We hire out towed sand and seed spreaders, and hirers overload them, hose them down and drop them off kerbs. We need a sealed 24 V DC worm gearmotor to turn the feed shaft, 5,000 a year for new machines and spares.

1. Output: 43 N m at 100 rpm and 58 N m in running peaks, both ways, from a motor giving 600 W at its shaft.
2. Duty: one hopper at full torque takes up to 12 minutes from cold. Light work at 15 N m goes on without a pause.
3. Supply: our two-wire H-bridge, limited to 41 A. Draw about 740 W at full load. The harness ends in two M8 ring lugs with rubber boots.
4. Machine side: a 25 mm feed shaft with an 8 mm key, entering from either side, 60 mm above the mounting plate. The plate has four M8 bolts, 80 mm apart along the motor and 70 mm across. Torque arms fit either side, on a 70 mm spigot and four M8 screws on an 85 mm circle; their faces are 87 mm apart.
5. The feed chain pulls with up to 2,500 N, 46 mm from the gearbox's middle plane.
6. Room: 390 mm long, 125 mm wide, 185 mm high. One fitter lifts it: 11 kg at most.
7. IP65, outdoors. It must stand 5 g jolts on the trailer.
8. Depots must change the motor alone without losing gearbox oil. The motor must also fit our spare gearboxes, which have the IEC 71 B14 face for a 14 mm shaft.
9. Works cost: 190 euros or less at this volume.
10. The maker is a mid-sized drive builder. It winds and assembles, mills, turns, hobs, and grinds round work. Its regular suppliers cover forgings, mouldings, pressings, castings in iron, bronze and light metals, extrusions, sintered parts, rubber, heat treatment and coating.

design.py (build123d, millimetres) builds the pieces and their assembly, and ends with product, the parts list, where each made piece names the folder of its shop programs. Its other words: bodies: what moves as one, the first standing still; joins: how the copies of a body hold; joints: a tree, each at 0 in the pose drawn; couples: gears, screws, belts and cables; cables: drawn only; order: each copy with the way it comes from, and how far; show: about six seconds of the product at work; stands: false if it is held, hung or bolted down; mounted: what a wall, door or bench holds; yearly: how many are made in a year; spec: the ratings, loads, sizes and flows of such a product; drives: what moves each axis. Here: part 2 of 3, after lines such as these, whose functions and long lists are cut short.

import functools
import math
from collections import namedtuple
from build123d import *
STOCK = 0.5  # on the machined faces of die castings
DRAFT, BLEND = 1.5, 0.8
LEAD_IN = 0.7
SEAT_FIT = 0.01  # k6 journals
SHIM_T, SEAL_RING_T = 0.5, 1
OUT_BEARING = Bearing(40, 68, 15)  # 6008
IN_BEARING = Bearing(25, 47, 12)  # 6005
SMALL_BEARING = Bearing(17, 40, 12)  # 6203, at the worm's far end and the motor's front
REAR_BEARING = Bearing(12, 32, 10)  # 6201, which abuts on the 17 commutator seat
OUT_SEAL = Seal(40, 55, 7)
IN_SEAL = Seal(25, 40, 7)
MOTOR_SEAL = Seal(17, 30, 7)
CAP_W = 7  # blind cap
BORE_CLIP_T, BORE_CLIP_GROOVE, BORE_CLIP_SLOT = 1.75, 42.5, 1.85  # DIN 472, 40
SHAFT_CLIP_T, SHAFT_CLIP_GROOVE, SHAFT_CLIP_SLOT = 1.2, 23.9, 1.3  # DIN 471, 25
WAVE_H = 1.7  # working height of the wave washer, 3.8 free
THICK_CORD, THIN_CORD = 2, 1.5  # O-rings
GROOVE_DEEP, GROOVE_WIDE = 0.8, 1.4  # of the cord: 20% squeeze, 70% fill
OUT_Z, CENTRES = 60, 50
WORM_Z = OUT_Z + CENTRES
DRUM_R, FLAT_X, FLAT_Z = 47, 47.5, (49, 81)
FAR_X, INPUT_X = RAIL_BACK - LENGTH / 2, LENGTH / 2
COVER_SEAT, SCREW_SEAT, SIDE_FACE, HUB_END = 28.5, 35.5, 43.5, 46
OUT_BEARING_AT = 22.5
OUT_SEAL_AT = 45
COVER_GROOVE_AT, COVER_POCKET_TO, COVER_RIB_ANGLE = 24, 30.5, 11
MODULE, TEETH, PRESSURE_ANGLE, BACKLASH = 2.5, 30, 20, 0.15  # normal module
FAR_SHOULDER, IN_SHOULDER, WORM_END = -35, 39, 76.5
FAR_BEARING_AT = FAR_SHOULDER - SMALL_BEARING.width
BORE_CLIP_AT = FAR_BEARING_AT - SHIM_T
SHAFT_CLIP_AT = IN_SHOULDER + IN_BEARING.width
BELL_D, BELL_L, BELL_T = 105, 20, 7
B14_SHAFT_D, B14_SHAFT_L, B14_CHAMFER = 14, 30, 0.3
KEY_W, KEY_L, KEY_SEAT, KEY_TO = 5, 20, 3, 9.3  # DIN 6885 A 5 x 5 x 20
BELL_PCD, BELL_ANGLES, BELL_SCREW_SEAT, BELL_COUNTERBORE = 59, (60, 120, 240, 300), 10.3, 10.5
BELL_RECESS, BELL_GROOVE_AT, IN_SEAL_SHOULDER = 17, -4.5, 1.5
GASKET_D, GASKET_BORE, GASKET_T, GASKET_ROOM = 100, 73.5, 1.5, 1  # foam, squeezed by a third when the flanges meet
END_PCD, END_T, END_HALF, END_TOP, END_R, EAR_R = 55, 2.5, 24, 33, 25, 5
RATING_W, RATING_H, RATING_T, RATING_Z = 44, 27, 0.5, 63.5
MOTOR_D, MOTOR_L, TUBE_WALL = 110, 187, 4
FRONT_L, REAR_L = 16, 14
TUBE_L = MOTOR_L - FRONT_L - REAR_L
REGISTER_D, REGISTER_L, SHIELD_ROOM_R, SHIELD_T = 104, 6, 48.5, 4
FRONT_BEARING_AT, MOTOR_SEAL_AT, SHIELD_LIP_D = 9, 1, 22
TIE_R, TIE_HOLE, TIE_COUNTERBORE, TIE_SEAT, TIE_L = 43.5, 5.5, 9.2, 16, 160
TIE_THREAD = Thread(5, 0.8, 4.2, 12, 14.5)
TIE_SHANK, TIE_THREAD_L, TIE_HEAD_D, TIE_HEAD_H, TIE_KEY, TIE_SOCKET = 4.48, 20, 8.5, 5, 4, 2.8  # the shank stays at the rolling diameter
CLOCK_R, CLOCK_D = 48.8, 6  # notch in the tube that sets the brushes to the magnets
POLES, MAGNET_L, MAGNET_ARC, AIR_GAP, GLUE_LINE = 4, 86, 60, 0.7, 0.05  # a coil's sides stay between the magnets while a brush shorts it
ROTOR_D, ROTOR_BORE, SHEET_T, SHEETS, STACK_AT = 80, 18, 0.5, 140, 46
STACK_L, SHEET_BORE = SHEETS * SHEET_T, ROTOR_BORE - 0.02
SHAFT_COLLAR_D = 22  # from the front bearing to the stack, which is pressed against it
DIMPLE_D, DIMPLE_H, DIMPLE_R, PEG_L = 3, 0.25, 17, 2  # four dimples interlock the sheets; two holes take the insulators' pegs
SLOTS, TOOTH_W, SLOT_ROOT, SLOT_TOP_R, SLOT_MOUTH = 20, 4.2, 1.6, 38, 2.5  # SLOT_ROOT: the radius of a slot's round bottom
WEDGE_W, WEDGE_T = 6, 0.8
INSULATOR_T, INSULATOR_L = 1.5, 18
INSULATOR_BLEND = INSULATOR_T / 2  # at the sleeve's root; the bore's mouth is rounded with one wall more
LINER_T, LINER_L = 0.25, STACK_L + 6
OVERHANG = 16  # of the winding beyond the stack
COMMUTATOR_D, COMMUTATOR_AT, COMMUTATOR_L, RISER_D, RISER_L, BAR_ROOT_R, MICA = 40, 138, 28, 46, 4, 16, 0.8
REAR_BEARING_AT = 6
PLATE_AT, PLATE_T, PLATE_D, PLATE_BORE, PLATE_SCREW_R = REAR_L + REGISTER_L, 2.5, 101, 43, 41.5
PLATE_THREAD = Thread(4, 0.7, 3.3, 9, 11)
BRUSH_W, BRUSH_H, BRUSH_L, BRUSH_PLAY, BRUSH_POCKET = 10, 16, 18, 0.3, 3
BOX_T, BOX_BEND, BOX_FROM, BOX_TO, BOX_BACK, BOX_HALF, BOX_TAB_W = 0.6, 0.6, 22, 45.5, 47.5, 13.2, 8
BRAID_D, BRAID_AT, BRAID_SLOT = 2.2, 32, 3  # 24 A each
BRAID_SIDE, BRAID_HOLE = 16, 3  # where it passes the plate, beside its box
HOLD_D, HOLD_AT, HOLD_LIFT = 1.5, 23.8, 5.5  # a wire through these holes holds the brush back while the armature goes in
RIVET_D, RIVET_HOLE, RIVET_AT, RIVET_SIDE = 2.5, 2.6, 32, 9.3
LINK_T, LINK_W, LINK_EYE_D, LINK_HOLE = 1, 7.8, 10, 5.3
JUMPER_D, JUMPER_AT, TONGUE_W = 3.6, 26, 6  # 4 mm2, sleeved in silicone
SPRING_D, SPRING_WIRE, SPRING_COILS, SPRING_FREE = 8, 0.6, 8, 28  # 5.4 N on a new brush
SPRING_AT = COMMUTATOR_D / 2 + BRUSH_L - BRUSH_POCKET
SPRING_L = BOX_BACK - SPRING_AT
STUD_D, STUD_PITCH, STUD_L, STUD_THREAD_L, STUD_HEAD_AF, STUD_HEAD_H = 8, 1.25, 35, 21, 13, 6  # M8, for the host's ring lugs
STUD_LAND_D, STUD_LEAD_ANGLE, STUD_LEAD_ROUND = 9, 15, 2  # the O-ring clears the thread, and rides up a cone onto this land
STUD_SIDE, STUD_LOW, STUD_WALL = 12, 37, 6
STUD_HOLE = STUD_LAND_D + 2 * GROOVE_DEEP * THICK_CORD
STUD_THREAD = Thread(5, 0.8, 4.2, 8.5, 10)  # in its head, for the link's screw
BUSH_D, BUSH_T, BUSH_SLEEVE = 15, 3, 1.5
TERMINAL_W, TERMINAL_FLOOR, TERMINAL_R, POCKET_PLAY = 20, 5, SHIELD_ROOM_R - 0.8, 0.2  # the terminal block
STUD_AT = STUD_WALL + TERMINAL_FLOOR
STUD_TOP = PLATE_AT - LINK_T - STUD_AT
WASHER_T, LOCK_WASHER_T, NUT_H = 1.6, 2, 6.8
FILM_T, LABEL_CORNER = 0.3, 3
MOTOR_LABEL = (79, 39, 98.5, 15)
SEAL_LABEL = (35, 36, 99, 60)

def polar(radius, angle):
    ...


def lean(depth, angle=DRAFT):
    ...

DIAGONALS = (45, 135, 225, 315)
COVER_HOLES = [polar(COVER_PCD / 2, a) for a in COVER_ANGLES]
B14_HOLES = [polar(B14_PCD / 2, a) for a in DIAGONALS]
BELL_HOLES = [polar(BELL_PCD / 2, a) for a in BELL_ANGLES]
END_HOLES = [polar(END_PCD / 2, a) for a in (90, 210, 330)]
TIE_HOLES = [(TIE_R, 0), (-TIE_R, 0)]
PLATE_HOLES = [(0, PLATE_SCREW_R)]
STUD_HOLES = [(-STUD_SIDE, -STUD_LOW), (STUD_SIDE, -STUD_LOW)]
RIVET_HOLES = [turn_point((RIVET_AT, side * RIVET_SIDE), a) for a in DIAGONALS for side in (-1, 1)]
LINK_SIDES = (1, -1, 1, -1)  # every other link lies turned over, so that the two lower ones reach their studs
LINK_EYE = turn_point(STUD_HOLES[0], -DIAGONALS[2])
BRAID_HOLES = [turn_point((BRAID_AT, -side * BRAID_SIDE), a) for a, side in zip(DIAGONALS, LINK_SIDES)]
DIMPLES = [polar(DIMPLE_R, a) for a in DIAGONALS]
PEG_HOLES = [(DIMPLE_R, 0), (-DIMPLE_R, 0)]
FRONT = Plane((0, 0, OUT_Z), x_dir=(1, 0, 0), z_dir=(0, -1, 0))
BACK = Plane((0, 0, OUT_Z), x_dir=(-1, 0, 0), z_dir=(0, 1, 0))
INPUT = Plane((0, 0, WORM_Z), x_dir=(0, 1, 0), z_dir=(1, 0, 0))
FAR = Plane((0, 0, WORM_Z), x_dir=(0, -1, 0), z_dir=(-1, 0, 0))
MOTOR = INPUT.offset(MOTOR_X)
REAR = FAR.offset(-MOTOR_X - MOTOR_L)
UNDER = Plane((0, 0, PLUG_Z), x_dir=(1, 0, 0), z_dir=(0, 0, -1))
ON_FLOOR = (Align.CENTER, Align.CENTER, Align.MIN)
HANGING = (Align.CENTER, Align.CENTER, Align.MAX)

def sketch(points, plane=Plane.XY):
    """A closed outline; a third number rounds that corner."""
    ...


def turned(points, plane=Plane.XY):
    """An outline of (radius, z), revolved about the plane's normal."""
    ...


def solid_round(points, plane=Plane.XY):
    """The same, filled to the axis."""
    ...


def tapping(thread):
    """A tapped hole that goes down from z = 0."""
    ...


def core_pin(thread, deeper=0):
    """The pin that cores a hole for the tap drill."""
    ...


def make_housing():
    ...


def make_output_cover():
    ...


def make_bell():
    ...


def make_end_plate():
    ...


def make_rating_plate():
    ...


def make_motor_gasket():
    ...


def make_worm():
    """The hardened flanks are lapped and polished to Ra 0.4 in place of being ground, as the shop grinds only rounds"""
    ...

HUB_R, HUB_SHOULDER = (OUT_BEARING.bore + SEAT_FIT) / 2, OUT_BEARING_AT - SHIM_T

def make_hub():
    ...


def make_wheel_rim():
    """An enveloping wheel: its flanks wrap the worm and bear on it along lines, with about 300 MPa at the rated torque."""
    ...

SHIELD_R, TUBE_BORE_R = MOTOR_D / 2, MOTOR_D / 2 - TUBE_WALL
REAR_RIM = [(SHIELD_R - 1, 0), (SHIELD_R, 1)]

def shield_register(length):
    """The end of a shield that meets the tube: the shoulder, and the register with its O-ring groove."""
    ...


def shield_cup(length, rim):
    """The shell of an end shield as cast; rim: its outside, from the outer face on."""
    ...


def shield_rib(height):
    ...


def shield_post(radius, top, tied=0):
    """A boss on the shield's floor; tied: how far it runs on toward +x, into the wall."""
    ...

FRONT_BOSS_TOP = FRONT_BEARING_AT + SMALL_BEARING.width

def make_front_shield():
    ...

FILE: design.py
REAR_BOSS_TOP, REAR_FLOOR = REAR_BEARING_AT + REAR_BEARING.width, REAR_BEARING_AT - WAVE_H
REAR_BORE = [(REAR_BEARING.outside / 2, REAR_FLOOR), (REAR_BEARING.outside / 2, REAR_BOSS_TOP - LEAD_IN), (REAR_BEARING.outside / 2 + LEAD_IN, REAR_BOSS_TOP)]
REAR_RELIEF_R = 12  # the floor stands back under the inner ring


@functools.cache
def rear_shield_casting():
    seat = REAR_BEARING.outside / 2
    with BuildPart() as casting:
        add(shield_cup(REAR_L, [(SHIELD_R + 0.3, -STOCK)]))
        add(shield_post(seat + 3.5, REAR_BOSS_TOP))
        with Locations(*[Rot(0, 0, a) for a in (0, 45, 90, 135, 180, 215, 325)]):
            add(shield_rib(SHIELD_T + 4))
        with PolarLocations(TIE_R, len(TIE_HOLES)):
            add(shield_post(5.2, PLATE_AT + STOCK, 6.5))
        with Locations(*PLATE_HOLES):
            add(shield_post(PLATE_THREAD.d, PLATE_AT + STOCK))
        with Locations(*STUD_HOLES):
            add(shield_post(TERMINAL_W / 2 + 0.5, STUD_WALL))
        add(solid_round([(REAR_RELIEF_R - 1, SHIELD_T - 0.5), (REAR_RELIEF_R, REAR_FLOOR + STOCK), (seat - 0.7, REAR_FLOOR + STOCK, BLEND), (seat - 0.3, REAR_BOSS_TOP)]), mode=Mode.SUBTRACT)
        for holes, pin in ((TIE_HOLES, core_pin(TIE_THREAD, 3)), (PLATE_HOLES, core_pin(PLATE_THREAD))):
            with Locations(*[(x, y, PLATE_AT) for x, y in holes]):
                add(pin, mode=Mode.SUBTRACT)
        with Locations(*STUD_HOLES):
            add(solid_round([(STUD_HOLE / 2 - 0.7, -STOCK), (STUD_HOLE / 2 - 0.35, STUD_WALL)]), mode=Mode.SUBTRACT)
    return casting.part


def make_rear_shield():
    with BuildPart() as shield:
        add(rear_shield_casting())
        add(solid_round([*REAR_RIM, *shield_register(REAR_L)]), mode=Mode.INTERSECT)
        add(solid_round(REAR_BORE), mode=Mode.SUBTRACT)
        for holes, thread in ((TIE_HOLES, TIE_THREAD), (PLATE_HOLES, PLATE_THREAD)):
            with Locations(*[(x, y, PLATE_AT) for x, y in holes]):
                add(tapping(thread), mode=Mode.SUBTRACT)
        with Locations(*STUD_HOLES):
            Cylinder(STUD_HOLE / 2, STUD_WALL, align=ON_FLOOR, mode=Mode.SUBTRACT)
    return shield.part


TUBE_END = [(SHIELD_R, 0.3), (SHIELD_R - 0.3, 0), (REGISTER_D / 2 + LEAD_IN, 0), (REGISTER_D / 2, LEAD_IN), (REGISTER_D / 2, REGISTER_L + 0.3), (TUBE_BORE_R, REGISTER_L + 0.3)]
CLOCK_DEEP = REGISTER_L + PLATE_T + 1


def make_tube():
    with BuildPart() as tube:
        add(turned([*TUBE_END, *[(r, TUBE_L - z) for r, z in reversed(TUBE_END)]]))
        with Locations((0, CLOCK_R, TUBE_L)):
            Cylinder(CLOCK_D / 2, CLOCK_DEEP, align=HANGING, mode=Mode.SUBTRACT)
    return tube.part


TIE_HEAD = [(TIE_SHANK / 2, 0), (TIE_HEAD_D / 2, 0), (TIE_HEAD_D / 2, TIE_HEAD_H - 0.5), (TIE_HEAD_D / 2 - 0.5, TIE_HEAD_H)]


def make_tie_bolt():
    r, end = TIE_THREAD.d / 2, TIE_THREAD_L - TIE_L
    return socketed([(r - 0.6, -TIE_L), (r, 0.6 - TIE_L), (r, end), (TIE_SHANK / 2, end), *TIE_HEAD], TIE_KEY, TIE_HEAD_H, TIE_SOCKET)


def make_magnet():
    inner, outer = ROTOR_D / 2 + AIR_GAP, TUBE_BORE_R - GLUE_LINE
    with BuildPart() as magnet:
        revolve(sketch([(inner, 1), (inner + 1, 0), (outer, 0), (outer, MAGNET_L), (inner + 1, MAGNET_L), (inner, MAGNET_L - 1)], Plane.XZ), Axis.Z, MAGNET_ARC)
    return magnet.part


SHAFT_END = MOTOR_L - REAR_BEARING_AT
STUB_R, FRONT_JOURNAL_R, REAR_JOURNAL_R = B14_SHAFT_D / 2, (SMALL_BEARING.bore + SEAT_FIT) / 2, (REAR_BEARING.bore + SEAT_FIT) / 2
COMMUTATOR_BORE = 17
COMMUTATOR_SEAT_R = COMMUTATOR_BORE / 2 + 0.02
SHAFT_FRONT = [(STUB_R - LEAD_IN, -B14_SHAFT_L), (STUB_R, LEAD_IN - B14_SHAFT_L), (STUB_R, 0), (FRONT_JOURNAL_R - 0.7, 0), (FRONT_JOURNAL_R, 1.8), (FRONT_JOURNAL_R, FRONT_BOSS_TOP), (SHAFT_COLLAR_D / 2, FRONT_BOSS_TOP)]
SHAFT_REAR = [(SHAFT_COLLAR_D / 2, STACK_AT), (ROTOR_BORE / 2, STACK_AT), (ROTOR_BORE / 2, COMMUTATOR_AT - 1.5), (COMMUTATOR_SEAT_R, COMMUTATOR_AT), (COMMUTATOR_SEAT_R, SHAFT_END - REAR_BEARING.width - 0.3),
              (COMMUTATOR_SEAT_R - 0.3, SHAFT_END - REAR_BEARING.width), (REAR_JOURNAL_R, SHAFT_END - REAR_BEARING.width), (REAR_JOURNAL_R, SHAFT_END - LEAD_IN), (REAR_JOURNAL_R - LEAD_IN, SHAFT_END)]
KEY_AT = -B14_SHAFT_L / 2 - 1


def make_shaft():
    with BuildPart() as shaft:  # knurled under the laminations
        add(solid_round([*SHAFT_FRONT, *SHAFT_REAR]))
        with BuildSketch(Plane((STUB_R - KEY_SEAT, 0, KEY_AT), x_dir=(0, 0, 1), z_dir=(1, 0, 0))):
            SlotOverall(KEY_L, KEY_W)
        extrude(amount=KEY_W, mode=Mode.SUBTRACT)
    return shaft.part


def slot_half(r, inset=0.0):
    """Half the width of a slot between two parallel-sided teeth, at this distance from the axis."""
    pitch = math.radians(180 / SLOTS)
    return r * math.tan(pitch) - (TOOTH_W / 2 + inset) / math.cos(pitch)


def slot_apex(inset=0.0):
    """Where the sides of a slot would meet."""
    return (TOOTH_W / 2 + inset) / math.sin(math.pi / SLOTS)


SLOT_SIDE = [(SLOT_TOP_R, slot_half(SLOT_TOP_R), 0.5), (SLOT_TOP_R, SLOT_MOUTH / 2), (ROTOR_D / 2 + 0.4, SLOT_MOUTH / 2)]
SLOT_OUTLINE = [(slot_apex(), 0, SLOT_ROOT), *SLOT_SIDE, *[(p[0], -p[1], *p[2:]) for p in reversed(SLOT_SIDE)]]


def make_lamination():
    with BuildPart() as lamination:
        with BuildSketch():
            Circle(ROTOR_D / 2)
            Circle(SHEET_BORE / 2, mode=Mode.SUBTRACT)
            with PolarLocations(0, SLOTS):
                add(sketch(SLOT_OUTLINE), mode=Mode.SUBTRACT)
            with Locations(*PEG_HOLES):
                Circle(DIMPLE_D / 2, mode=Mode.SUBTRACT)
        extrude(amount=SHEET_T)
        with Locations(*DIMPLES):  # half-sheared: each sits in the pit of the next sheet
            Cylinder(DIMPLE_D / 2, SHEET_T + DIMPLE_H, align=ON_FLOOR)
            Cylinder(DIMPLE_D / 2, DIMPLE_H, align=ON_FLOOR, mode=Mode.SUBTRACT)
    return lamination.part


def sleeve_r(seat):
    return seat / 2 + INSULATOR_T + 0.2


def end_insulator(seat):
    """A star on the stack's face, clocked by two pegs, with a sleeve over a shaft of this diameter."""
    bore = seat / 2 + 0.1
    with BuildPart() as insulator:
        with BuildSketch():
            Circle(ROTOR_D / 2 - 0.5)
            with PolarLocations(0, SLOTS):
                add(sketch(SLOT_OUTLINE), mode=Mode.SUBTRACT)
            with Locations(*DIMPLES):
                Circle(DIMPLE_D / 2 + 0.3, mode=Mode.SUBTRACT)
        extrude(amount=INSULATOR_T)
        add(solid_round([(sleeve_r(seat) + 0.2, 0), (sleeve_r(seat) - 0.1, INSULATOR_L)]))
        add(solid_round([(bore + 0.2, 0), (bore, INSULATOR_L)]), mode=Mode.SUBTRACT)
        for z, radius in ((INSULATOR_T, INSULATOR_BLEND), (0, INSULATOR_BLEND + INSULATOR_T)):
            rims = insulator.edges().filter_by(GeomType.CIRCLE).filter_by_position(Axis.Z, z - 0.01, z + 0.01)
            fillet(rims.sort_by_distance((0, 0, z))[0], radius)
        with Locations(*PEG_HOLES):
            Cone(DIMPLE_D / 2 - 0.25, DIMPLE_D / 2 - 0.05, PEG_L, align=HANGING)
    return insulator.part


def make_front_insulator():
    return end_insulator(SHAFT_COLLAR_D)


def make_rear_insulator():
    return end_insulator(ROTOR_BORE)


WEDGE_AT = SLOT_TOP_R - WEDGE_T
WEDGE_L = STACK_L + 2 * INSULATOR_T


def make_slot_liner():
    """A U of film that lines a slot up to its wedge, and stands out beyond both insulators."""
    x, y = WEDGE_AT, slot_half(WEDGE_AT)
    dx, dy = polar(LINER_T, 180 / SLOTS - 90)
    with BuildPart() as liner:
        section = sketch([(slot_apex(), 0, SLOT_ROOT), (x, y), (x + dx, y + dy), (slot_apex(LINER_T), 0, SLOT_ROOT - LINER_T), (x + dx, -y - dy), (x, -y)])
        extrude(section, amount=LINER_L / 2, both=True)
    return liner.part


def make_slot_wedge():
    with BuildPart() as wedge:
        with BuildSketch():
            RectangleRounded(WEDGE_L, WEDGE_W, 1)
        extrude(amount=WEDGE_T)
    return wedge.part


def make_winding():
    """Twenty lap coils of nine turns of 1.5 mm wire; z = 0 is the stack's front face."""
    clear, top = (LINER_L - STACK_L) / 2 + 0.5, slot_half(WEDGE_AT, LINER_T)

    def head(seat):
        inner = sleeve_r(seat) + 0.3
        return [(inner, clear, 2), (WEDGE_AT - 0.2, clear), (WEDGE_AT - 0.2, OVERHANG - 4, 6), (24, OVERHANG, 5), (inner, OVERHANG, 3)]

    with BuildPart() as winding:
        with BuildSketch(Plane.XY.offset(-clear)):
            with PolarLocations(0, SLOTS):
                add(sketch([(slot_apex(LINER_T), 0, SLOT_ROOT - LINER_T), (WEDGE_AT, -top), (WEDGE_AT, top)]))
        extrude(amount=STACK_L + 2 * clear)
        add(turned([(p[0], -p[1], *p[2:]) for p in head(SHAFT_COLLAR_D)]))
        add(turned([(p[0], STACK_L + p[1], *p[2:]) for p in head(ROTOR_BORE)]))
        with BuildSketch(Plane.XY.offset(STACK_L + OVERHANG - 2)):  # the coil ends, fused to the risers
            with PolarLocations((RISER_D + COMMUTATOR_D) / 4 - 0.5, SLOTS):
                Circle(1.5)
        extrude(amount=COMMUTATOR_AT - STACK_AT - STACK_L - OVERHANG + 2)
    return winding.part


def make_commutator_core():
    with BuildPart() as core:
        add(turned([(COMMUTATOR_BORE / 2, 0), (BAR_ROOT_R, 0), (BAR_ROOT_R, COMMUTATOR_L), (COMMUTATOR_BORE / 2, COMMUTATOR_L)]))
    return core.part


def make_commutator_bar():
    r = COMMUTATOR_D / 2
    with BuildPart() as bar:
        add(turned([(BAR_ROOT_R, 0), (RISER_D / 2, 0), (RISER_D / 2, RISER_L), (r, RISER_L), (r, COMMUTATOR_L - 1), (r - 1, COMMUTATOR_L), (BAR_ROOT_R, COMMUTATOR_L)]))
        half = lambda at: lean(at, 180 / SLOTS) - MICA / 2
        extrude(sketch([(10, -half(10)), (RISER_D, -half(RISER_D)), (RISER_D, half(RISER_D)), (10, half(10))]), amount=COMMUTATOR_L, mode=Mode.INTERSECT)
    return bar.part


# ======================================================================== Brush gear and terminals
def make_brush_plate():
    with BuildPart() as plate:
        with BuildSketch():
            Circle(PLATE_D / 2)
            with Locations((0, CLOCK_R)):
                Circle(CLOCK_D / 2 - 0.15)
            Circle(PLATE_BORE / 2, mode=Mode.SUBTRACT)
            with Locations(*TIE_HOLES):
                Circle(TIE_HOLE / 2 + 0.25, mode=Mode.SUBTRACT)
            with Locations(*PLATE_HOLES):
                Circle(PLATE_THREAD.d / 2 + 0.2, mode=Mode.SUBTRACT)
            with Locations(*RIVET_HOLES):
                Circle(RIVET_HOLE / 2, mode=Mode.SUBTRACT)
            with Locations(*BRAID_HOLES):
                Circle(BRAID_HOLE / 2, mode=Mode.SUBTRACT)
            with Locations(*STUD_HOLES):  # the heads of the link screws pass through, and bear on copper
                Circle(LINK_EYE_D / 2 - 0.3, mode=Mode.SUBTRACT)
        extrude(amount=PLATE_T)
    return plate.part


BOX_SIDE, BOX_ROOF = (BRUSH_W + BRUSH_PLAY) / 2, BRUSH_H + BRUSH_PLAY
BOX_TAB_END = 3.5


def make_brush_box():
    """A channel with two feet, open toward the plate; x is the distance from the shaft."""
    t, r, side, roof = BOX_T, BOX_BEND, BOX_SIDE, BOX_ROOF
    outer = [(BOX_HALF, 0), (BOX_HALF, t), (side + t, t, r), (side + t, roof + t, r + t)]
    inner = [(side, roof, r), (side, 0, r + t)]
    left = lambda points: [(-p[0], *p[1:]) for p in reversed(points)]
    with BuildPart() as box:
        extrude(sketch([*outer, *left(outer), *left(inner), *inner], Plane.YZ.offset(BOX_FROM)), amount=BOX_TO - BOX_FROM, dir=(1, 0, 0))
        tab = [(BOX_TO, roof), (BOX_BACK, roof, r), (BOX_BACK, BOX_TAB_END), (BOX_BACK + t, BOX_TAB_END), (BOX_BACK + t, roof + t, r + t), (BOX_TO, roof + t)]
        extrude(sketch(tab, Plane.XZ), amount=BOX_TAB_W / 2, both=True)
        with BuildSketch():
            with Locations((RIVET_AT, -RIVET_SIDE), (RIVET_AT, RIVET_SIDE)):
                Circle(RIVET_HOLE / 2)
            with Locations((BOX_FROM, 0)):  # the braid runs along this slot as the brush wears
                SlotCenterToCenter(2 * (BRAID_AT + HOLD_LIFT - BOX_FROM), BRAID_SLOT)
        extrude(amount=roof + t, mode=Mode.SUBTRACT)
        with BuildSketch(Plane.XZ):
            with Locations((HOLD_AT, (roof + t) / 2)):
                Circle(HOLD_D / 2)
        extrude(amount=BOX_HALF, both=True, mode=Mode.SUBTRACT)
    return box.part


def make_brush():
    face = COMMUTATOR_D / 2
    with BuildPart() as brush:
        with Locations((face + BRUSH_L, 0)):
            Box(BRUSH_L + 2, BRUSH_W, BRUSH_H, align=(Align.MAX, Align.CENTER, Align.MIN))
        chamfer(brush.edges().filter_by(Axis.X), 0.6)
        Cylinder(face, BRUSH_H, align=ON_FLOOR, mode=Mode.SUBTRACT)
        with Locations(Plane((SPRING_AT, 0, BRUSH_H / 2), z_dir=(1, 0, 0))):
            Cylinder(SPRING_D / 2 + 0.2, BRUSH_POCKET, align=ON_FLOOR, mode=Mode.SUBTRACT)
    return brush.part


def make_brush_spring():
    with BuildPart() as spring:
        Cylinder(SPRING_D / 2, SPRING_L, align=ON_FLOOR)
        Cylinder(SPRING_D / 2 - SPRING_WIRE, SPRING_L, align=ON_FLOOR, mode=Mode.SUBTRACT)
    return spring.part


LINK_HOLES = [(RIVET_HOLE, (RIVET_AT, -RIVET_SIDE)), (RIVET_HOLE, (RIVET_AT, RIVET_SIDE)), (BRAID_D + 0.2, (BRAID_AT, -BRAID_SIDE)), (LINK_HOLE, LINK_EYE)]


def make_brush_link():
    """A copper bar behind each box, with a hole for the braid, a tongue for the jumper and an eye for a stud; x is the distance from the shaft."""
    with BuildPart() as link:
        with BuildSketch() as outline:
            with Locations((RIVET_AT, (LINK_EYE[1] - BRAID_SIDE) / 2)):
                SlotCenterToCenter(LINK_EYE[1] + BRAID_SIDE, LINK_W, rotation=90)
            with Locations(LINK_EYE):
                Circle(LINK_EYE_D / 2)
            with Locations(((JUMPER_AT + RIVET_AT) / 2, 0)):
                SlotCenterToCenter(RIVET_AT - JUMPER_AT, TONGUE_W)
            for corner in ((RIVET_AT - LINK_W / 2, -TONGUE_W / 2), (RIVET_AT - LINK_W / 2, TONGUE_W / 2), (RIVET_AT + LINK_W / 2, LINK_EYE[1] - LINK_EYE_D / 2)):
                fillet(outline.vertices().sort_by_distance((*corner, 0))[0], LINK_T)
            for d, at in LINK_HOLES:
                with Locations(at):
                    Circle(d / 2, mode=Mode.SUBTRACT)
        extrude(amount=LINK_T)
    return link.part


STUD_BLANK_R, STUD_THREAD_END = (STUD_D - 0.65 * STUD_PITCH) / 2, STUD_THREAD_L - STUD_L  # the lead-in rises from the radius on which the thread is rolled
STUD_LAND_END = STUD_THREAD_END + lean(STUD_LAND_D / 2 - STUD_BLANK_R, 90 - STUD_LEAD_ANGLE)


def make_terminal_stud():
    with BuildPart() as stud:
        with BuildSketch():
            RegularPolygon(STUD_HEAD_AF / 2, 6, major_radius=False)
        extrude(amount=STUD_HEAD_H)
        Cylinder(LINK_EYE_D / 2, STUD_TOP, align=ON_FLOOR)
        land = [(STUD_LAND_D / 2, 0), (STUD_LAND_D / 2, STUD_LAND_END, STUD_LEAD_ROUND), (STUD_D / 2, STUD_LAND_END - lean((STUD_LAND_D - STUD_D) / 2, 90 - STUD_LEAD_ANGLE))]
        add(solid_round([*land, (STUD_D / 2, 0.8 - STUD_L), (STUD_D / 2 - 0.8, -STUD_L)]))
        with Locations((0, 0, STUD_TOP)):
            add(tapping(STUD_THREAD), mode=Mode.SUBTRACT)
    return stud.part


STUD_TURNS = [math.degrees(math.atan2(y, x)) + 30 for x, y in STUD_HOLES]  # a flat of each head faces the shield's wall


def make_terminal_block():
    """Walls in both studs' heads and keys them in hexagon pockets; sitting on two studs, it cannot turn itself."""
    bore, sleeve, top = STUD_LAND_D / 2 + 0.1, STUD_HOLE / 2 - 0.1, TERMINAL_FLOOR + STUD_HEAD_H
    with BuildPart() as block:
        with BuildSketch():
            with Locations((0, -STUD_LOW)):
                SlotCenterToCenter(2 * STUD_SIDE, TERMINAL_W)
        extrude(amount=top, taper=1)
        Cone(TERMINAL_R, TERMINAL_R - lean(top, 1), top, align=ON_FLOOR, mode=Mode.INTERSECT)
        with BuildSketch(Plane.XY.offset(TERMINAL_FLOOR)):
            with Locations(*[Location((*p, 0), (0, 0, a)) for p, a in zip(STUD_HOLES, STUD_TURNS)]):
                RegularPolygon((STUD_HEAD_AF + POCKET_PLAY) / 2, 6, major_radius=False)
        extrude(amount=STUD_HEAD_H, taper=-1, mode=Mode.SUBTRACT)
        with Locations(*STUD_HOLES):
            Cylinder(sleeve, BUSH_SLEEVE, align=HANGING)
            add(solid_round([(bore, -BUSH_SLEEVE), (bore + 0.12, TERMINAL_FLOOR)]), mode=Mode.SUBTRACT)
    return block.part


def make_terminal_bush():
    with BuildPart() as bush:
        bore, sleeve = STUD_LAND_D / 2 + 0.1, STUD_HOLE / 2 - 0.1
        add(turned([(bore, -BUSH_SLEEVE), (sleeve, -BUSH_SLEEVE), (sleeve, 0), (BUSH_D / 2, 0), (BUSH_D / 2 - 0.1, BUSH_T), (bore + 0.1, BUSH_T)]))
    return bush.part


def label(length, width):
    """A film that lies round the tube, centred on +x; its print is left off."""
    half = math.degrees(width / 2 / SHIELD_R)
    with BuildPart() as film:
        Cylinder(SHIELD_R + FILM_T, length)
        Cylinder(SHIELD_R, length, mode=Mode.SUBTRACT)
        with BuildSketch(Plane.YZ):
            RectangleRounded(2 * polar(SHIELD_R + FILM_T / 2, half)[1], length, LABEL_CORNER)
        extrude(amount=MOTOR_D, mode=Mode.INTERSECT)
    return film.part


def make_motor_label():
    return label(*MOTOR_LABEL[:2])


def make_seal_label():
    return label(*SEAL_LABEL[:2])


# ======================================================================== Standard parts
def make_ring(bore, outside, thickness):
    with BuildPart() as ring:
        Cylinder(outside / 2, thickness, align=ON_FLOOR)
        Cylinder(bore / 2, thickness, align=ON_FLOOR, mode=Mode.SUBTRACT)
    return ring.part


def race_d(bearing):
    return bearing.bore + 0.32 * (bearing.outside - bearing.bore)


def make_inner_ring(bearing):
    r, race, w = bearing.bore / 2, race_d(bearing) / 2, bearing.width
    return turned([(r, 0.4), (r + 0.4, 0), (race, 0), (race, w), (r + 0.4, w), (r, w - 0.4)])


def make_outer_ring(bearing):
    """In one with the balls and their cage"""
    r, race, w = bearing.outside / 2, race_d(bearing) / 2 + 0.05, bearing.width
    land = r - 0.15 * (bearing.outside - bearing.bore)
    return turned([(race, 0.3), (land, 0.3), (land, 0), (r - 0.4, 0), (r, 0.4), (r, w - 0.4), (r - 0.4, w), (land, w), (land, w - 0.3), (race, w - 0.3)])


def make_shaft_seal(seal):
    """DIN 3760 AS: the air side on z = 0, the spring toward +z."""
    r, room, w = seal.shaft / 2, (seal.outside - seal.shaft) / 2, seal.width
    case = [(0.93, 0), (1, 0.1), (1, 0.9), (0.93, 1), (0.76, 1), (0.72, 0.95), (0.72, 0.28)]
    lip = [(0.3, 0.28), (0.25, 0.42), (0.3, 0.56), (0.3, 0.76), (0.36, 0.8), (0.36, 0.88), (0.3, 0.95), (0.23, 0.95), (0, 0.72), (0.205, 0.28), (0, 0.1), (0, 0.04), (0.1, 0)]
    return turned([*[(r + a * room, b * w) for a, b in case], *[(r + a * w, b * w) for a, b in lip]])


def make_blind_cap():
    r = SMALL_BEARING.outside / 2
    return solid_round([(r - 0.5, 0), (r, 0.5), (r, CAP_W - 1), (r - 0.5, CAP_W), (r - 2, CAP_W), (r - 2, 1.5)])


def make_o_ring(bore, cord):
    with BuildPart() as ring:
        Torus((bore + cord) / 2, cord / 2)
    return ring.part


def make_bore_circlip():
    outer, lug, wide, hole, gap = BORE_CLIP_GROOVE / 2, 5.8, 3.9, 2.5, 7
    with BuildPart() as clip:
        with BuildSketch():
            Circle(outer)
            with Locations((0, -0.2 * wide)):
                Circle(outer - 0.8 * wide, mode=Mode.SUBTRACT)
            with Locations((0, lug / 2 - outer + 1)):
                Rectangle(gap + 4 * hole, lug)
            Circle(outer, mode=Mode.INTERSECT)
            Rectangle(gap, 2 * outer, align=(Align.CENTER, Align.MAX), mode=Mode.SUBTRACT)
            with Locations(*[(side * (gap / 2 + hole), lug - outer - 1.3) for side in (-1, 1)]):
                Circle(hole / 2, mode=Mode.SUBTRACT)
        extrude(amount=BORE_CLIP_T)
    return clip.part


def make_shaft_circlip():
    inner, lug, wide, hole, gap = SHAFT_CLIP_GROOVE / 2, 4.4, 3, 2, 4.2
    with BuildPart() as clip:
        with BuildSketch():
            with Locations((0, 0.2 * wide)):
                Circle(inner + 0.8 * wide)
            Rectangle(gap + 4 * hole, inner + lug, align=(Align.CENTER, Align.MAX))
            Circle(inner + lug, mode=Mode.INTERSECT)
            Circle(inner, mode=Mode.SUBTRACT)
            Rectangle(gap, 2 * inner, align=(Align.CENTER, Align.MAX), mode=Mode.SUBTRACT)
            with Locations(*[(side * (gap / 2 + hole), -inner - 1.8) for side in (-1, 1)]):
                Circle(hole / 2, mode=Mode.SUBTRACT)
        extrude(amount=SHAFT_CLIP_T)
    return clip.part


def make_wave_washer():
    thickness = 0.35
    wave = (WAVE_H - thickness) / 2
    edges = [Edge.make_spline([(*polar(d / 2, a), wave + polar(wave, 3 * a)[0]) for a in range(0, 360, 10)], periodic=True) for d in (26.5, 31.6)]
    with BuildPart() as washer:
        extrude(Face.make_surface_from_curves(*edges), amount=thickness, dir=(0, 0, 1))
    return washer.part


def make_key():
    with BuildPart() as key:
        with BuildSketch():
            SlotOverall(KEY_L, KEY_W)
        extrude(amount=KEY_W)
        chamfer(key.faces().filter_by(Axis.Z).edges(), 0.3)
    return key.part


def socketed(outline, across, top, depth):
    with BuildPart() as screw:
        add(solid_round(outline))
        with BuildSketch(Plane.XY.offset(top)):
            RegularPolygon(across / 2, 6, major_radius=False)
        extrude(amount=-depth, mode=Mode.SUBTRACT)
    return screw.part


def shank(d, length):
    return [(0.4 * d, -length), (d / 2, 0.1 * d - length), (d / 2, 0)]


def make_cap_screw(d, length):
    head, across = {5: (8.5, 4), 6: (10, 5), 8: (13, 6)}[d]
    return socketed([*shank(d, length), (head / 2, 0), (head / 2, 0.9 * d), (head / 2 - 0.1 * d, d)], across, d, 0.55 * d)


def make_countersunk_screw():
    return socketed([*shank(3, 8)[:2], (1.5, -1.86), (3.36, 0)], 2, 0, 1.3)


def make_pan_screw():
    with BuildPart() as screw:
        add(solid_round([*shank(4, 10), (4, 0), (4, 1.4), (2.45, 3.1)]))
        with BuildSketch(Plane.XY.offset(3.1)):
            Rectangle(4.2, 0.9)
            Rectangle(0.9, 4.2)
        extrude(amount=-1.8, mode=Mode.SUBTRACT)
    return screw.part


def make_filler_plug():
    return socketed([(4.3, -8), (5, -7.3), (5, -1.5), (4.2, -1.5), (4.2, 0), (7, 0), (7, 2.5), (6.5, 3)], 5, 3, 5)


def hexagon(across, height):
    with BuildPart() as head:
        with BuildSketch():
            RegularPolygon(across / 2, 6, major_radius=False)
        extrude(amount=height)
        add(solid_round([(0.48 * across, 0), (0.6 * across, 0.07 * across), (0.6 * across, height - 0.07 * across), (0.48 * across, height)]), mode=Mode.INTERSECT)
    return head.part


def make_hex_bolt():
    with BuildPart() as bolt:
        add([hexagon(10, 4), solid_round(shank(6, 16))])
    return bolt.part


def make_nut():
    with BuildPart() as nut:
        add(hexagon(13, NUT_H))
        Cylinder(STUD_D / 2, NUT_H, align=ON_FLOOR, mode=Mode.SUBTRACT)
    return nut.part


def make_lock_washer():
    with BuildPart() as washer:
        add(make_ring(8.8, 14.8, LOCK_WASHER_T))
        with Locations(Location((7.4, 0, LOCK_WASHER_T / 2), (30, 0, 0))):
            Box(7.4, 0.5, 8, mode=Mode.SUBTRACT)
    return washer.part


RIVET_GRIP = BOX_T + PLATE_T + LINK_T


def make_rivet():
    head = [(2.2, 0), (1.9, 0.7), (1.2, 1.25), (0.4, 1.5)]
    return solid_round([*[(r, -RIVET_GRIP - z) for r, z in reversed(head)], (RIVET_D / 2, -RIVET_GRIP), (RIVET_D / 2, 0), *head])


# ======================================================================== Assembly
def on(plane, z=0.0, at=(0, 0), turn=0.0, flip=False):
    """A place on one of the axes' planes; a flipped piece points the other way along it."""
    return plane.location * Location((*at, z), (0, 0, turn)) * Rot(0, 180 * flip, 0)


def spot(place, point, way=None):
    """A point of a cable in the frame, and its direction there."""
    at = (place * Pos(point)).position
    return ["frame", list(at), list((place * Pos(Vector(point) + Vector(way))).position - at)]


def jumper(start):
    """From the tongue of the link at this angle, clockwise round the rear bearing and under the next link, to the tongue of the opposite one."""
    high, low = PLATE_AT - LINK_T - JUMPER_D / 2, SHIELD_T + 4.7 + JUMPER_D / 2
    middle, slope = (high + low) / 2, 0.25
    curve = [(0, JUMPER_AT, high, (0, -1, 0)), (45, JUMPER_AT - 2, middle, (0, -1, -slope)), (90, JUMPER_AT, low, (0.15, -1, 0)), (135, JUMPER_AT + 4, middle, (0, -1, slope)), (180, JUMPER_AT, high, (-0.2, -1, 0))]
    return [spot(on(REAR, z, turn=start - a), (r, 0, 0), way) for a, r, z, way in curve]


def braid(box, side):
    """A loop from the brush over the side of its box and through the plate into the link, long enough for 8 mm of wear."""
    r, rise, up, down = BRAID_SIDE / 2, BOX_ROOF + 2, (0, 0, 1), (0, 0, -1)
    loop = [(0, BRUSH_H, up), (0, rise, up), (r, rise + r, (0, -side, 0)), (2 * r, rise, down), (2 * r, 0, down), (2 * r, -PLATE_T - LINK_T, down)]
    return [spot(box, (BRAID_AT, -side * y, z), way) for y, z, way in loop]


UP = 90  # the keyways stand upward
BOX_PLACES = [on(REAR, PLATE_AT + PLATE_T, turn=a) for a in DIAGONALS]
LINK_PLACES = [on(REAR, PLATE_AT - LINK_T * (side > 0), turn=a) * Rot(180 * (side < 0), 0, 0) for a, side in zip(DIAGONALS, LINK_SIDES)]
BEARING_PLACES = {
    "Output bearing": [on(FRONT, OUT_BEARING_AT), on(BACK, OUT_BEARING_AT)],
    "Input bearing": [on(INPUT, IN_SHOULDER)],
    "Small bearing": [on(INPUT, FAR_BEARING_AT), on(MOTOR, FRONT_BEARING_AT)],
    "Rear bearing": [on(REAR, REAR_BEARING_AT)]}
NUT_AT = BUSH_T + WASHER_T + LOCK_WASHER_T
TUBE_RING_AT = 1.5 + GROOVE_WIDE * THIN_CORD / 2

if __name__ == "__main__":
    lamination, wedge, bar, liner, magnet = make_lamination(), make_slot_wedge(), make_commutator_bar(), make_slot_liner(), make_magnet()
    box, brush, spring, link, rivet = make_brush_box(), make_brush(), make_brush_spring(), make_brush_link(), make_rivet()
    bush, stud = make_terminal_bush(), make_terminal_stud()
    slot_angles = [360 * k / SLOTS for k in range(SLOTS)]
    assembly = Compound(children=[
        Location() * make_housing(),  # Housing-1
        on(FRONT) * make_output_cover(),  # Output cover-1
        on(FRONT, COVER_GROOVE_AT + GROOVE_WIDE * THICK_CORD / 2) * make_o_ring(82, THICK_CORD),  # Cover O-ring-1
        *[on(FRONT, SCREW_SEAT, p) * make_cap_screw(8, 16) for p in COVER_HOLES],  # Cover screw
        on(FRONT, turn=UP) * make_hub(),  # Hub-1
        on(FRONT, turn=UP) * make_wheel_rim(),  # Wheel rim-1
        *[on(side, HUB_SHOULDER) * make_ring(40.1, 50, SHIM_T) for side in (FRONT, BACK)],  # Output shim

        *[place * make_inner_ring(OUT_BEARING) for place in BEARING_PLACES["Output bearing"]],  # Output bearing inner
        *[place * make_outer_ring(OUT_BEARING) for place in BEARING_PLACES["Output bearing"]],  # Output bearing outer
        *[on(side, OUT_SEAL_AT, flip=True) * make_shaft_seal(OUT_SEAL) for side in (FRONT, BACK)],  # Output seal
        on(INPUT) * make_worm(),  # Worm-1
        *[place * make_inner_ring(IN_BEARING) for place in BEARING_PLACES["Input bearing"]],  # Input bearing inner
        *[place * make_outer_ring(IN_BEARING) for place in BEARING_PLACES["Input bearing"]],  # Input bearing outer
        *[place * make_inner_ring(SMALL_BEARING) for place in BEARING_PLACES["Small bearing"]],  # Small bearing inner
        *[place * make_outer_ring(SMALL_BEARING) for place in BEARING_PLACES["Small bearing"]],  # Small bearing outer
        on(INPUT, BORE_CLIP_AT) * make_ring(30, 39.8, SHIM_T),  # Far shim-1
        on(INPUT, BORE_CLIP_AT - BORE_CLIP_T) * make_bore_circlip(),  # Bore circlip-1
        on(INPUT, FAR_X + 0.2) * make_blind_cap(),  # Blind cap-1
        on(FAR, -FAR_X) * make_end_plate(),  # End plate-1
        *[on(FAR, END_T - FAR_X - 0.04, p) * make_countersunk_screw() for p in END_HOLES],  # End plate screw
        on(FAR, FLAT_X, (0, RATING_Z - WORM_Z)) * make_rating_plate(),  # Rating plate-1
        on(UNDER) * make_ring(10.2, 14, SEAL_RING_T),  # Filler ring-1
        on(UNDER, SEAL_RING_T) * make_filler_plug(),  # Filler plug-1
        on(INPUT, SHAFT_CLIP_AT) * make_shaft_circlip(),  # Shaft circlip-1
        on(INPUT, SHAFT_CLIP_AT) * make_ring(37, 46.8, SHIM_T),  # Input shim-1
        on(INPUT, INPUT_X) * make_bell(),  # Bell-1
        on(INPUT, INPUT_X + BELL_GROOVE_AT + GROOVE_WIDE * THIN_CORD / 2) * make_o_ring(44, THIN_CORD),  # Bell O-ring-1
        on(INPUT, INPUT_X + IN_SEAL_SHOULDER, flip=True) * make_shaft_seal(IN_SEAL),  # Input seal-1
        *[on(INPUT, INPUT_X + BELL_SCREW_SEAT, p) * make_ring(6.2, 10, SEAL_RING_T) for p in BELL_HOLES],  # Bell screw ring
        *[on(INPUT, INPUT_X + BELL_SCREW_SEAT + SEAL_RING_T, p) * make_cap_screw(6, 20) for p in BELL_HOLES],  # Bell screw
        on(MOTOR, -GASKET_ROOM) * make_motor_gasket(),  # Motor gasket-1
        *[on(MOTOR, -BELL_T, p, flip=True) * make_hex_bolt() for p in B14_HOLES],  # Motor bolt
        on(MOTOR) * make_front_shield(),  # Front shield-1
        on(MOTOR, MOTOR_SEAL_AT + MOTOR_SEAL.width, flip=True) * make_shaft_seal(MOTOR_SEAL),  # Motor seal-1
        on(MOTOR, FRONT_L) * make_tube(),  # Tube-1
        *[place * make_o_ring(101, THIN_CORD) for place in (on(MOTOR, FRONT_L + TUBE_RING_AT), on(REAR, REAR_L + TUBE_RING_AT))],  # Tube O-ring
        *[on(MOTOR, STACK_AT + (STACK_L - MAGNET_L) / 2, turn=a - MAGNET_ARC / 2) * magnet for a in DIAGONALS],  # Magnet
        *[on(MOTOR, TIE_SEAT - SEAL_RING_T, p) * make_ring(5.2, 9, SEAL_RING_T) for p in TIE_HOLES],  # Tie bolt ring
        *[on(MOTOR, TIE_SEAT - SEAL_RING_T, p, flip=True) * make_tie_bolt() for p in TIE_HOLES],  # Tie bolt
        on(MOTOR) * make_shaft(),  # Shaft-1
        on(MOTOR) * Plane((STUB_R - KEY_SEAT, 0, KEY_AT), x_dir=(0, 0, 1), z_dir=(1, 0, 0)).location * make_key(),  # Key-1
        *[on(MOTOR, STACK_AT + k * SHEET_T) * lamination for k in range(SHEETS)],  # Lamination
        on(MOTOR, STACK_AT, flip=True) * make_front_insulator(),  # Front insulator-1
        on(MOTOR, STACK_AT + STACK_L) * make_rear_insulator(),  # Rear insulator-1
        *[on(MOTOR, STACK_AT + STACK_L / 2, turn=a) * liner for a in slot_angles],  # Slot liner
        on(MOTOR, STACK_AT) * make_winding(),  # Winding-1
        *[on(MOTOR, STACK_AT + STACK_L / 2, polar(WEDGE_AT, a), a) * Rot(0, 90, 0) * wedge for a in slot_angles],  # Slot wedge
        on(MOTOR, COMMUTATOR_AT) * make_commutator_core(),  # Commutator core-1
        *[on(MOTOR, COMMUTATOR_AT, turn=a) * bar for a in slot_angles],  # Commutator bar
        *[place * make_inner_ring(REAR_BEARING) for place in BEARING_PLACES["Rear bearing"]],  # Rear bearing inner
        *[place * make_outer_ring(REAR_BEARING) for place in BEARING_PLACES["Rear bearing"]],  # Rear bearing outer
        on(REAR, REAR_FLOOR) * make_wave_washer(),  # Wave washer-1
        on(REAR) * make_rear_shield(),  # Rear shield-1
        on(REAR, PLATE_AT) * make_brush_plate(),  # Brush plate-1
        *[on(REAR, PLATE_AT + PLATE_T, p) * make_pan_screw() for p in PLATE_HOLES],  # Plate screw
        *[place * box for place in BOX_PLACES],  # Brush box
        *[place * Pos(0, 0, BRUSH_PLAY / 2) * brush for place in BOX_PLACES],  # Brush
        *[place * Pos(SPRING_AT, 0, BOX_ROOF / 2) * Rot(0, 90, 0) * spring for place in BOX_PLACES],  # Brush spring
        *[place * link for place in LINK_PLACES],  # Brush link
        *[on(REAR, PLATE_AT + PLATE_T + BOX_T, p) * rivet for p in RIVET_HOLES],  # Rivet
        on(REAR, STUD_WALL) * make_terminal_block(),  # Terminal block-1
        *[on(REAR, STUD_AT, p, a) * stud for p, a in zip(STUD_HOLES, STUD_TURNS)],  # Terminal stud
        *[on(REAR, PLATE_AT, p) * make_cap_screw(5, 8) for p in STUD_HOLES],  # Link screw
        on(REAR, 0, STUD_HOLES[0], flip=True) * bush,  # Plus bush-1
        on(REAR, 0, STUD_HOLES[1], flip=True) * bush,  # Minus bush-1
        *[on(REAR, STUD_WALL / 2, p) * make_o_ring(8.5, THICK_CORD) for p in STUD_HOLES],  # Stud O-ring
        *[on(REAR, -BUSH_T, p, flip=True) * make_ring(8.4, 16, WASHER_T) for p in STUD_HOLES],  # Terminal washer
        *[on(REAR, -BUSH_T - WASHER_T, p, flip=True) * make_lock_washer() for p in STUD_HOLES],  # Terminal lock washer
        *[on(REAR, -NUT_AT - k * NUT_H, p, 25 * k, flip=True) * make_nut() for k in range(2) for p in STUD_HOLES],  # Terminal nut
        on(MOTOR, MOTOR_LABEL[2], turn=180 - MOTOR_LABEL[3]) * make_motor_label(),  # Motor label-1
        on(MOTOR, SEAL_LABEL[2], turn=180 - SEAL_LABEL[3]) * make_seal_label(),  # Seal label-1
    ])


def copies(name, count):
    return [f"{name}-{k + 1}" for k in range(count)]


def made(name, material, finish, **more):
    return {name: {"folder": name.lower().replace(" ", "_"), "material": material, "finish": finish, **more}}


def bought(name, what, material=None, finish=None, grams=None, **more):
    given = {"bought": what, "material": material, "finish": finish, "grams": grams, **more}
    return {name: {key: value for key, value in given.items() if value is not None}}


def planned(thread, male, at, start, end):
    return {"male": male, "d": thread.d, "pitch": thread.pitch, "from": [*at, start], "to": [*at, end]}


def put(*names, way=None, travel=None, **more):
    return {"put": list(names), **({"from": list(way), "travel": travel} if way else {}), **more}


def bearing(name, number):
    return [f"{name} bearing inner-{number}", f"{name} bearing outer-{number}"]


GREY, BLACK = "#a4a6a5 paint", "#19191b paint"
TO_MOTOR, TO_FAR, TO_FRONT, TO_BACK, TO_FEET = (1, 0, 0), (-1, 0, 0), (0, -1, 0), (0, 1, 0), (0, 0, -1)
MOTOR_TORQUE, MOTOR_PEAK, MOTOR_RPM, EFFICIENCY = 1.9, 2.55, 2920, 0.76  # 0.068 N m an ampere when warm, within 31 and 41 A
RATED_TORQUE, PEAK_TORQUE = (round(torque * TEETH * EFFICIENCY) for torque in (MOTOR_TORQUE, MOTOR_PEAK))
# These are running torques. From rest the mesh gives 47%, so the unit starts 35 N m, at 41 A.
WORM_LIFT = 5.5  # the worm passes over the wheel's teeth, and is lowered into mesh
INWARD = [[-c for c in (place * Pos(1, 0, 0)).position - place.position] for place in BOX_PLACES]

product = {
    "name": "IP65 DC worm gearmotor, 50 mm frame",
    "yearly": 5000,
    "pieces": {
        **made("Housing", "aluminium A380", GREY),
        **made("Output cover", "aluminium A380", GREY),
        **made("Bell", "aluminium A380", GREY),
        **made("End plate", "ASA", "#969897 plastic"),
        **made("Rating plate", "aluminium 5052-H32", "black paint"),
        **made("Worm", "case-hardening steel 16MnCr5", "steel"),
        **made("Hub", "ductile iron", "steel"),
        **made("Wheel rim", "phosphor bronze", "bronze"),
        **made("Motor gasket", "foam", "black rubber"),  # closed-cell NBR sponge, self-adhesive
        **made("Front shield", "aluminium A380", BLACK),
        **made("Rear shield", "aluminium A380", BLACK, threads=[planned(TIE_THREAD, False, p, PLATE_AT, PLATE_AT - TIE_THREAD.depth) for p in TIE_HOLES]),
        **made("Tube", "mild steel S235", BLACK),
        **made("Tie bolt", "bolt steel 23MnB4", "zinc steel", threads=[planned(TIE_THREAD, True, (0, 0), TIE_THREAD_L - TIE_L, -TIE_L)]),
        **made("Shaft", "steel C45", "steel"),
        **made("Lamination", "electrical steel M400-50A", "steel"),
        **made("Front insulator", "PA6-GF30", "#2f6fb0 plastic"),
        **made("Rear insulator", "PA6-GF30", "#2f6fb0 plastic"),
        **made("Slot liner", "PET", "#e8e4d0 plastic"),
        **made("Slot wedge", "PET", "#e8e4d0 plastic"),
        **made("Brush plate", "PPS-GF40", "#4a3a2c plastic"),  # keeps its rivets tight beside the hot commutator
        **made("Brush box", "brass C260", "brass"),
        **made("Brush spring", "stainless steel 304", "stainless steel"),
        **made("Brush link", "copper", "copper"),
        **made("Terminal block", "bakelite", "#4a3a2c plastic"),
        **made("Terminal stud", "brass C260", "brass"),
        "Plus bush": {"folder": "terminal_bush", "material": "PBT-GF30 V0", "finish": "#8c1f24 plastic"},
        "Minus bush": {"folder": "terminal_bush", "material": "PBT-GF30 V0", "finish": "black plastic"},
        **made("Motor label", "PET", "white plastic"),
        **made("Seal label", "PET", "#b4b2b8 plastic"),
        **bought("Output bearing inner", "ball bearing 6008, 40 x 68 x 15", "bearing steel", "steel", 70),
        **bought("Output bearing outer", "ball bearing 6008, 40 x 68 x 15", "bearing steel", "steel", 120),
        **bought("Input bearing inner", "BEARING 6005"),
        **bought("Input bearing outer", "BEARING 6005"),
        **bought("Small bearing inner", "BEARING 6203"),
        **bought("Small bearing outer", "BEARING 6203"),
        **bought("Rear bearing inner", "BEARING 6201"),
        **bought("Rear bearing outer", "BEARING 6201"),
        **bought("Output seal", "rotary shaft seal 40 x 55 x 7, type AS, nbr", "rubber", "black rubber", 17),
        **bought("Input seal", "rotary shaft seal 25 x 40 x 7, type AS, nbr", "rubber", "black rubber", 11.8),
        **bought("Motor seal", "rotary shaft seal 17 x 30 x 7, type AS, nbr", "rubber", "black rubber", 7.4),
        **bought("Blind cap", "bore sealing cap 40 x 7, nbr on steel", "rubber", "black rubber", 11),
        **bought("Cover O-ring", "ORING 82x2"),
        **bought("Bell O-ring", "ORING 44x1.5"),
        **bought("Tube O-ring", "ORING 101x1.5"),
        **bought("Stud O-ring", "ORING 8.5x2"),
        # Shims are picked to centre the wheel and leave 0.05 of end float; all are drawn 0.5 thick
        **bought("Output shim", "shim ring 40 x 50 x 0.5, steel, DIN 988", "steel strip, cold rolled", "steel", 2.8),
        **bought("Input shim", "shim ring 37 x 47 x 0.5, steel, DIN 988", "steel strip, cold rolled", "steel", 2.5),
        **bought("Far shim", "shim ring 30 x 40 x 0.5, steel, DIN 988", "steel strip, cold rolled", "steel", 2.1),
        **bought("Bore circlip", "bore circlip DIN 472 40 x 1.75, groove 42.5 x 1.85", "spring steel", "blackened spring steel", 5),
        **bought("Shaft circlip", "shaft circlip DIN 471 25 x 1.2, groove 23.9 x 1.3", "spring steel", "blackened spring steel", 1.8),
        **bought("Wave washer", "wave spring washer for bearing 6201, 31.6 x 26.5 x 0.35, 50 N", "spring steel", "bright steel", 0.7, flexible=True),
        **bought("Key", "parallel key DIN6885 A 5 x 5 x 20, steel C45", "steel C45", "bright steel", 3.7),
        **bought("Filler plug", "screw plug DIN908 M10x1, steel, hexagon socket 5", "mild steel S235", "zinc steel", 7.3, threads=[{"male": True, "d": 10, "pitch": 1, "from": [0, 0, -1.5], "to": [0, 0, -8]}]),
        **bought("Filler ring", "flat sealing ring DIN 7603 10 x 14 x 1, aluminium, for M10", "aluminium, soft", "aluminium", 0.2),
        **bought("Bell screw ring", "flat sealing ring DIN 7603 6 x 10 x 1, aluminium, for M6", "aluminium, soft", "aluminium", 0.1),
        **bought("Tie bolt ring", "flat sealing ring DIN 7603 5 x 9 x 1, aluminium, for M5", "aluminium, soft", "aluminium", 0.1),
        # The steel screws and tie bolts have a dry locking and sealing patch on their threads, which is not drawn
        **bought("Cover screw", "ISO4762 M8x16", finish="zinc steel"),
        **bought("Bell screw", "ISO4762 M6x20", finish="zinc steel"),
        **bought("End plate screw", "ISO10642 M3x8", finish="zinc steel"),
        **bought("Motor bolt", "ISO4017 M6x16", finish="zinc steel"),
        **bought("Plate screw", "ISO7045 M4x10", finish="zinc steel"),
        **bought("Link screw", "ISO4762 M5x8", finish="zinc steel"),
        **bought("Rivet", f"RIVET {RIVET_D}x{RIVET_GRIP:g}", "copper", "copper"),
        **bought("Terminal washer", "ISO7089 M8", finish="zinc steel"),
        **bought("Terminal lock washer", "spring lock washer M8, DIN 127 B, 8.1 x 14.8 x 2", "zinc steel", "zinc steel", 1.6),
        **bought("Terminal nut", "ISO4032 M8", "brass", "brass"),
        **bought("Magnet", f"ferrite arc magnet Y30, R51 x R40.7 x 86, {MAGNET_ARC} degrees", "ferrite", "dark grey", 206),
        **bought("Winding", "enamelled copper winding wire 1.5 mm, class F, 50 m", "copper", "copper", 790),
        **bought("Commutator core", "moulded commutator 40 x 17 x 28, 20 bars", "phenolic with a steel bush", "#3b2a20 plastic", 35),
        **bought("Commutator bar", "moulded commutator 40 x 17 x 28, 20 bars", "copper", "copper", 5.4),
        **bought("Brush", "copper-graphite motor brush 10 x 16 x 18, 24 V 22 A, with braid", "copper graphite", "#4a3c36", 11),
    },
    "bodies": {
        "frame": ["Housing-1"],
        "output": ["Hub-1", "Wheel rim-1", *copies("Output shim", 2), *copies("Output bearing inner", 2)],
        "rotor": ["Shaft-1", "Key-1", "Worm-1", "Shaft circlip-1", "Winding-1", "Commutator core-1", "Input bearing inner-1", "Rear bearing inner-1", *copies("Small bearing inner", 2),
                  *copies("Lamination", SHEETS), "Front insulator-1", "Rear insulator-1", *copies("Slot liner", SLOTS), *copies("Slot wedge", SLOTS), *copies("Commutator bar", SLOTS)],
    },
    "joins": [
        ["Wheel rim-1", "Hub-1", "overmould"],  # the bronze is cast round the hub's notched collar
        *[[ring, "Hub-1", "press"] for ring in copies("Output bearing inner", 2)],
        ["Small bearing outer-1", "Housing-1", "press"], ["Input bearing inner-1", "Worm-1", "press"], ["Small bearing inner-1", "Worm-1", "press"],
        ["Small bearing inner-2", "Shaft-1", "press"], ["Rear bearing inner-1", "Shaft-1", "press"],
        ["Output seal-1", "Output cover-1", "press"], ["Output seal-2", "Housing-1", "press"], ["Blind cap-1", "Housing-1", "press"],
        ["Input seal-1", "Bell-1", "press"], ["Motor seal-1", "Front shield-1", "press"],
        ["Bore circlip-1", "Housing-1", "snap"], ["Shaft circlip-1", "Worm-1", "snap"],  # set in their grooves with pliers
        ["Motor gasket-1", "Bell-1", "glue"], ["Rating plate-1", "Housing-1", "glue"], ["Motor label-1", "Tube-1", "glue"], ["Seal label-1", "Tube-1", "glue"],
        *[[magnet, "Tube-1", "glue"] for magnet in copies("Magnet", POLES)],
        *[[sheet, "Shaft-1", "press"] for sheet in copies("Lamination", SHEETS)],
        ["Commutator core-1", "Shaft-1", "press"],
        *[["Winding-1", end, "tie"] for end in ("Front insulator-1", "Rear insulator-1")],  # the coils are wound tight over them
        *[[film, "Winding-1", "glue"] for film in (*copies("Slot liner", SLOTS), *copies("Slot wedge", SLOTS))],  # the varnish of the armature sets them
        *[["Winding-1", bar, "weld"] for bar in copies("Commutator bar", SLOTS)],  # fused under an electrode
    ],
    "joints": [
        {"name": "output", "type": "hinge", "on": "frame", "moves": "output", "at": [0, 0, OUT_Z], "axis": list(TO_FRONT)},
        {"name": "rotor", "type": "hinge", "on": "frame", "moves": "rotor", "at": [0, 0, WORM_Z], "axis": list(TO_MOTOR)},
    ],
    "couples": [{"follows": "rotor", "drive": "output", "ratio": TEETH, "between": ["Worm-1", "Wheel rim-1"]}],
    "drives": [{"joint": "output", "by": ["Tube-1", "Shaft-1"], "rated": RATED_TORQUE, "peak": PEAK_TORQUE, "speed": 6 * MOTOR_RPM / TEETH, "brake": False}],
    # Supply: one rail, 24 V DC, from the host machine's fuse, stop contactor and H-bridge, on the two M8 studs; 31 A rated and 41 A peak.
    # The studs stand bare outside the IP65 enclosure; the host puts boots over its lugs.
    # Duty, by estimate: the closed motor gives its rating for 15 minutes from cold (S2), and 15 A, 18 N m, without a pause (S1); nothing holds it to that yet.
    # Motor: plus stud, link 3 screwed onto it, red 4 mm2 jumper to link 1, braids, brushes, commutator, winding; back through the braids to links 2 and 4,
    # the black jumper and the minus stud. No contact is clamped through plastic, and the rivets only hold. There is no brake, encoder, sensor or fan.
    # Braids and jumpers are resistance-welded to the links; cables have no joins here
    "cables": [
        {"d": JUMPER_D, "finish": "red rubber", "through": jumper(DIAGONALS[2])},
        {"d": JUMPER_D, "finish": "black rubber", "through": jumper(DIAGONALS[3])},
        *[{"d": BRAID_D, "finish": "copper", "through": braid(box, side)} for box, side in zip(BOX_PLACES, LINK_SIDES)],
    ],
    "order": [
        put("Housing-1"),
        put(*bearing("Output", 2), way=TO_FRONT, travel=90),
        {"group": "wheel", "steps": [
            put("Hub-1"),
            put("Wheel rim-1", way=TO_FRONT, travel=60),
            put("Output shim-1", way=TO_FRONT, travel=30),
            put("Output shim-2", way=TO_BACK, travel=30),
            put(*bearing("Output", 1), way=TO_FRONT, travel=30)]},
        put("@wheel", way=TO_FRONT, travel=100),
        {"group": "cover", "steps": [put("Output cover-1"), put("Cover O-ring-1", way=TO_BACK, travel=10)]},
        put("@cover", way=TO_FRONT, travel=30),
        put(*copies("Cover screw", 4), way=TO_FRONT, travel=35),
        put("Worm-1", path=[[0, 0, WORM_LIFT], [115, 0, 0]]),
        put(*bearing("Input", 1), way=TO_MOTOR, travel=45),
        put(*bearing("Small", 1), way=TO_FAR, travel=30),
        put("Shaft circlip-1", way=TO_MOTOR, travel=30),
        put("Input shim-1", way=TO_MOTOR, travel=30),
        put("Far shim-1", way=TO_FAR, travel=20),
        put("Bore circlip-1", way=TO_FAR, travel=20),
        put("Blind cap-1", way=TO_FAR, travel=20),
        put("Output seal-1", way=TO_FRONT, travel=15),
        put("Output seal-2", way=TO_BACK, travel=15),
        put("Rating plate-1", way=TO_FAR, travel=20),
        put("End plate-1", way=TO_FAR, travel=10),
        put(*copies("End plate screw", 3), way=TO_FAR, travel=15),
        {"group": "bell", "steps": [
            put("Bell-1"),
            put("Input seal-1", way=TO_FAR, travel=15),
            put("Bell O-ring-1", way=TO_FAR, travel=10),
            put("Motor gasket-1", way=TO_MOTOR, travel=15),
            put(*copies("Motor bolt", 4), way=TO_FAR, travel=40)]},  # the gasket keeps them, pushed back, until the motor is on
        put("@bell", way=TO_MOTOR, travel=30),
        put(*copies("Bell screw ring", 4), way=TO_MOTOR, travel=25),
        put(*copies("Bell screw", 4), way=TO_MOTOR, travel=40),
        put("Filler ring-1", way=TO_FEET, travel=15),  # feet up, after 0.1 litre of VG 320 oil, which is not drawn
        put("Filler plug-1", way=TO_FEET, travel=20),
        {"group": "stack", "steps": [put("Lamination-1"), *[put(sheet, way=TO_MOTOR, travel=5) for sheet in copies("Lamination", SHEETS)[1:]]]},  # interlocked in the die
        {"group": "armature", "steps": [
            put("Shaft-1"),
            put("@stack", way=TO_MOTOR, travel=140),
            put("Front insulator-1", way=TO_FAR, travel=85),
            put("Rear insulator-1", way=TO_MOTOR, travel=70),
            put(*copies("Slot liner", SLOTS), way=TO_FAR, travel=155),
            put("Commutator core-1", *copies("Commutator bar", SLOTS), way=TO_MOTOR, travel=50),
            # The wedged armature is trickle-varnished, skimmed at the commutator and balanced to G2.5. These have no step
            put("Winding-1", in_place="wound"),
            put(*copies("Slot wedge", SLOTS), way=TO_FAR, travel=130),
            put(*bearing("Small", 2), way=TO_FAR, travel=55),
            put(*bearing("Rear", 1), way=TO_MOTOR, travel=15)]},
        {"group": "brush gear", "steps": [
            put("Brush plate-1"),
            put(*copies("Brush box", POLES), way=TO_FAR, travel=10),
            put(*copies("Brush link", POLES), way=TO_MOTOR, travel=10),
            put(*copies("Rivet", 2 * POLES), way=TO_FAR, travel=25),
            *[put(f"{name}-{k + 1}", path=[[travel * c for c in INWARD[k]], [-40, 0, 0]]) for k in range(POLES) for name, travel in (("Brush spring", 41), ("Brush", 29))]]},
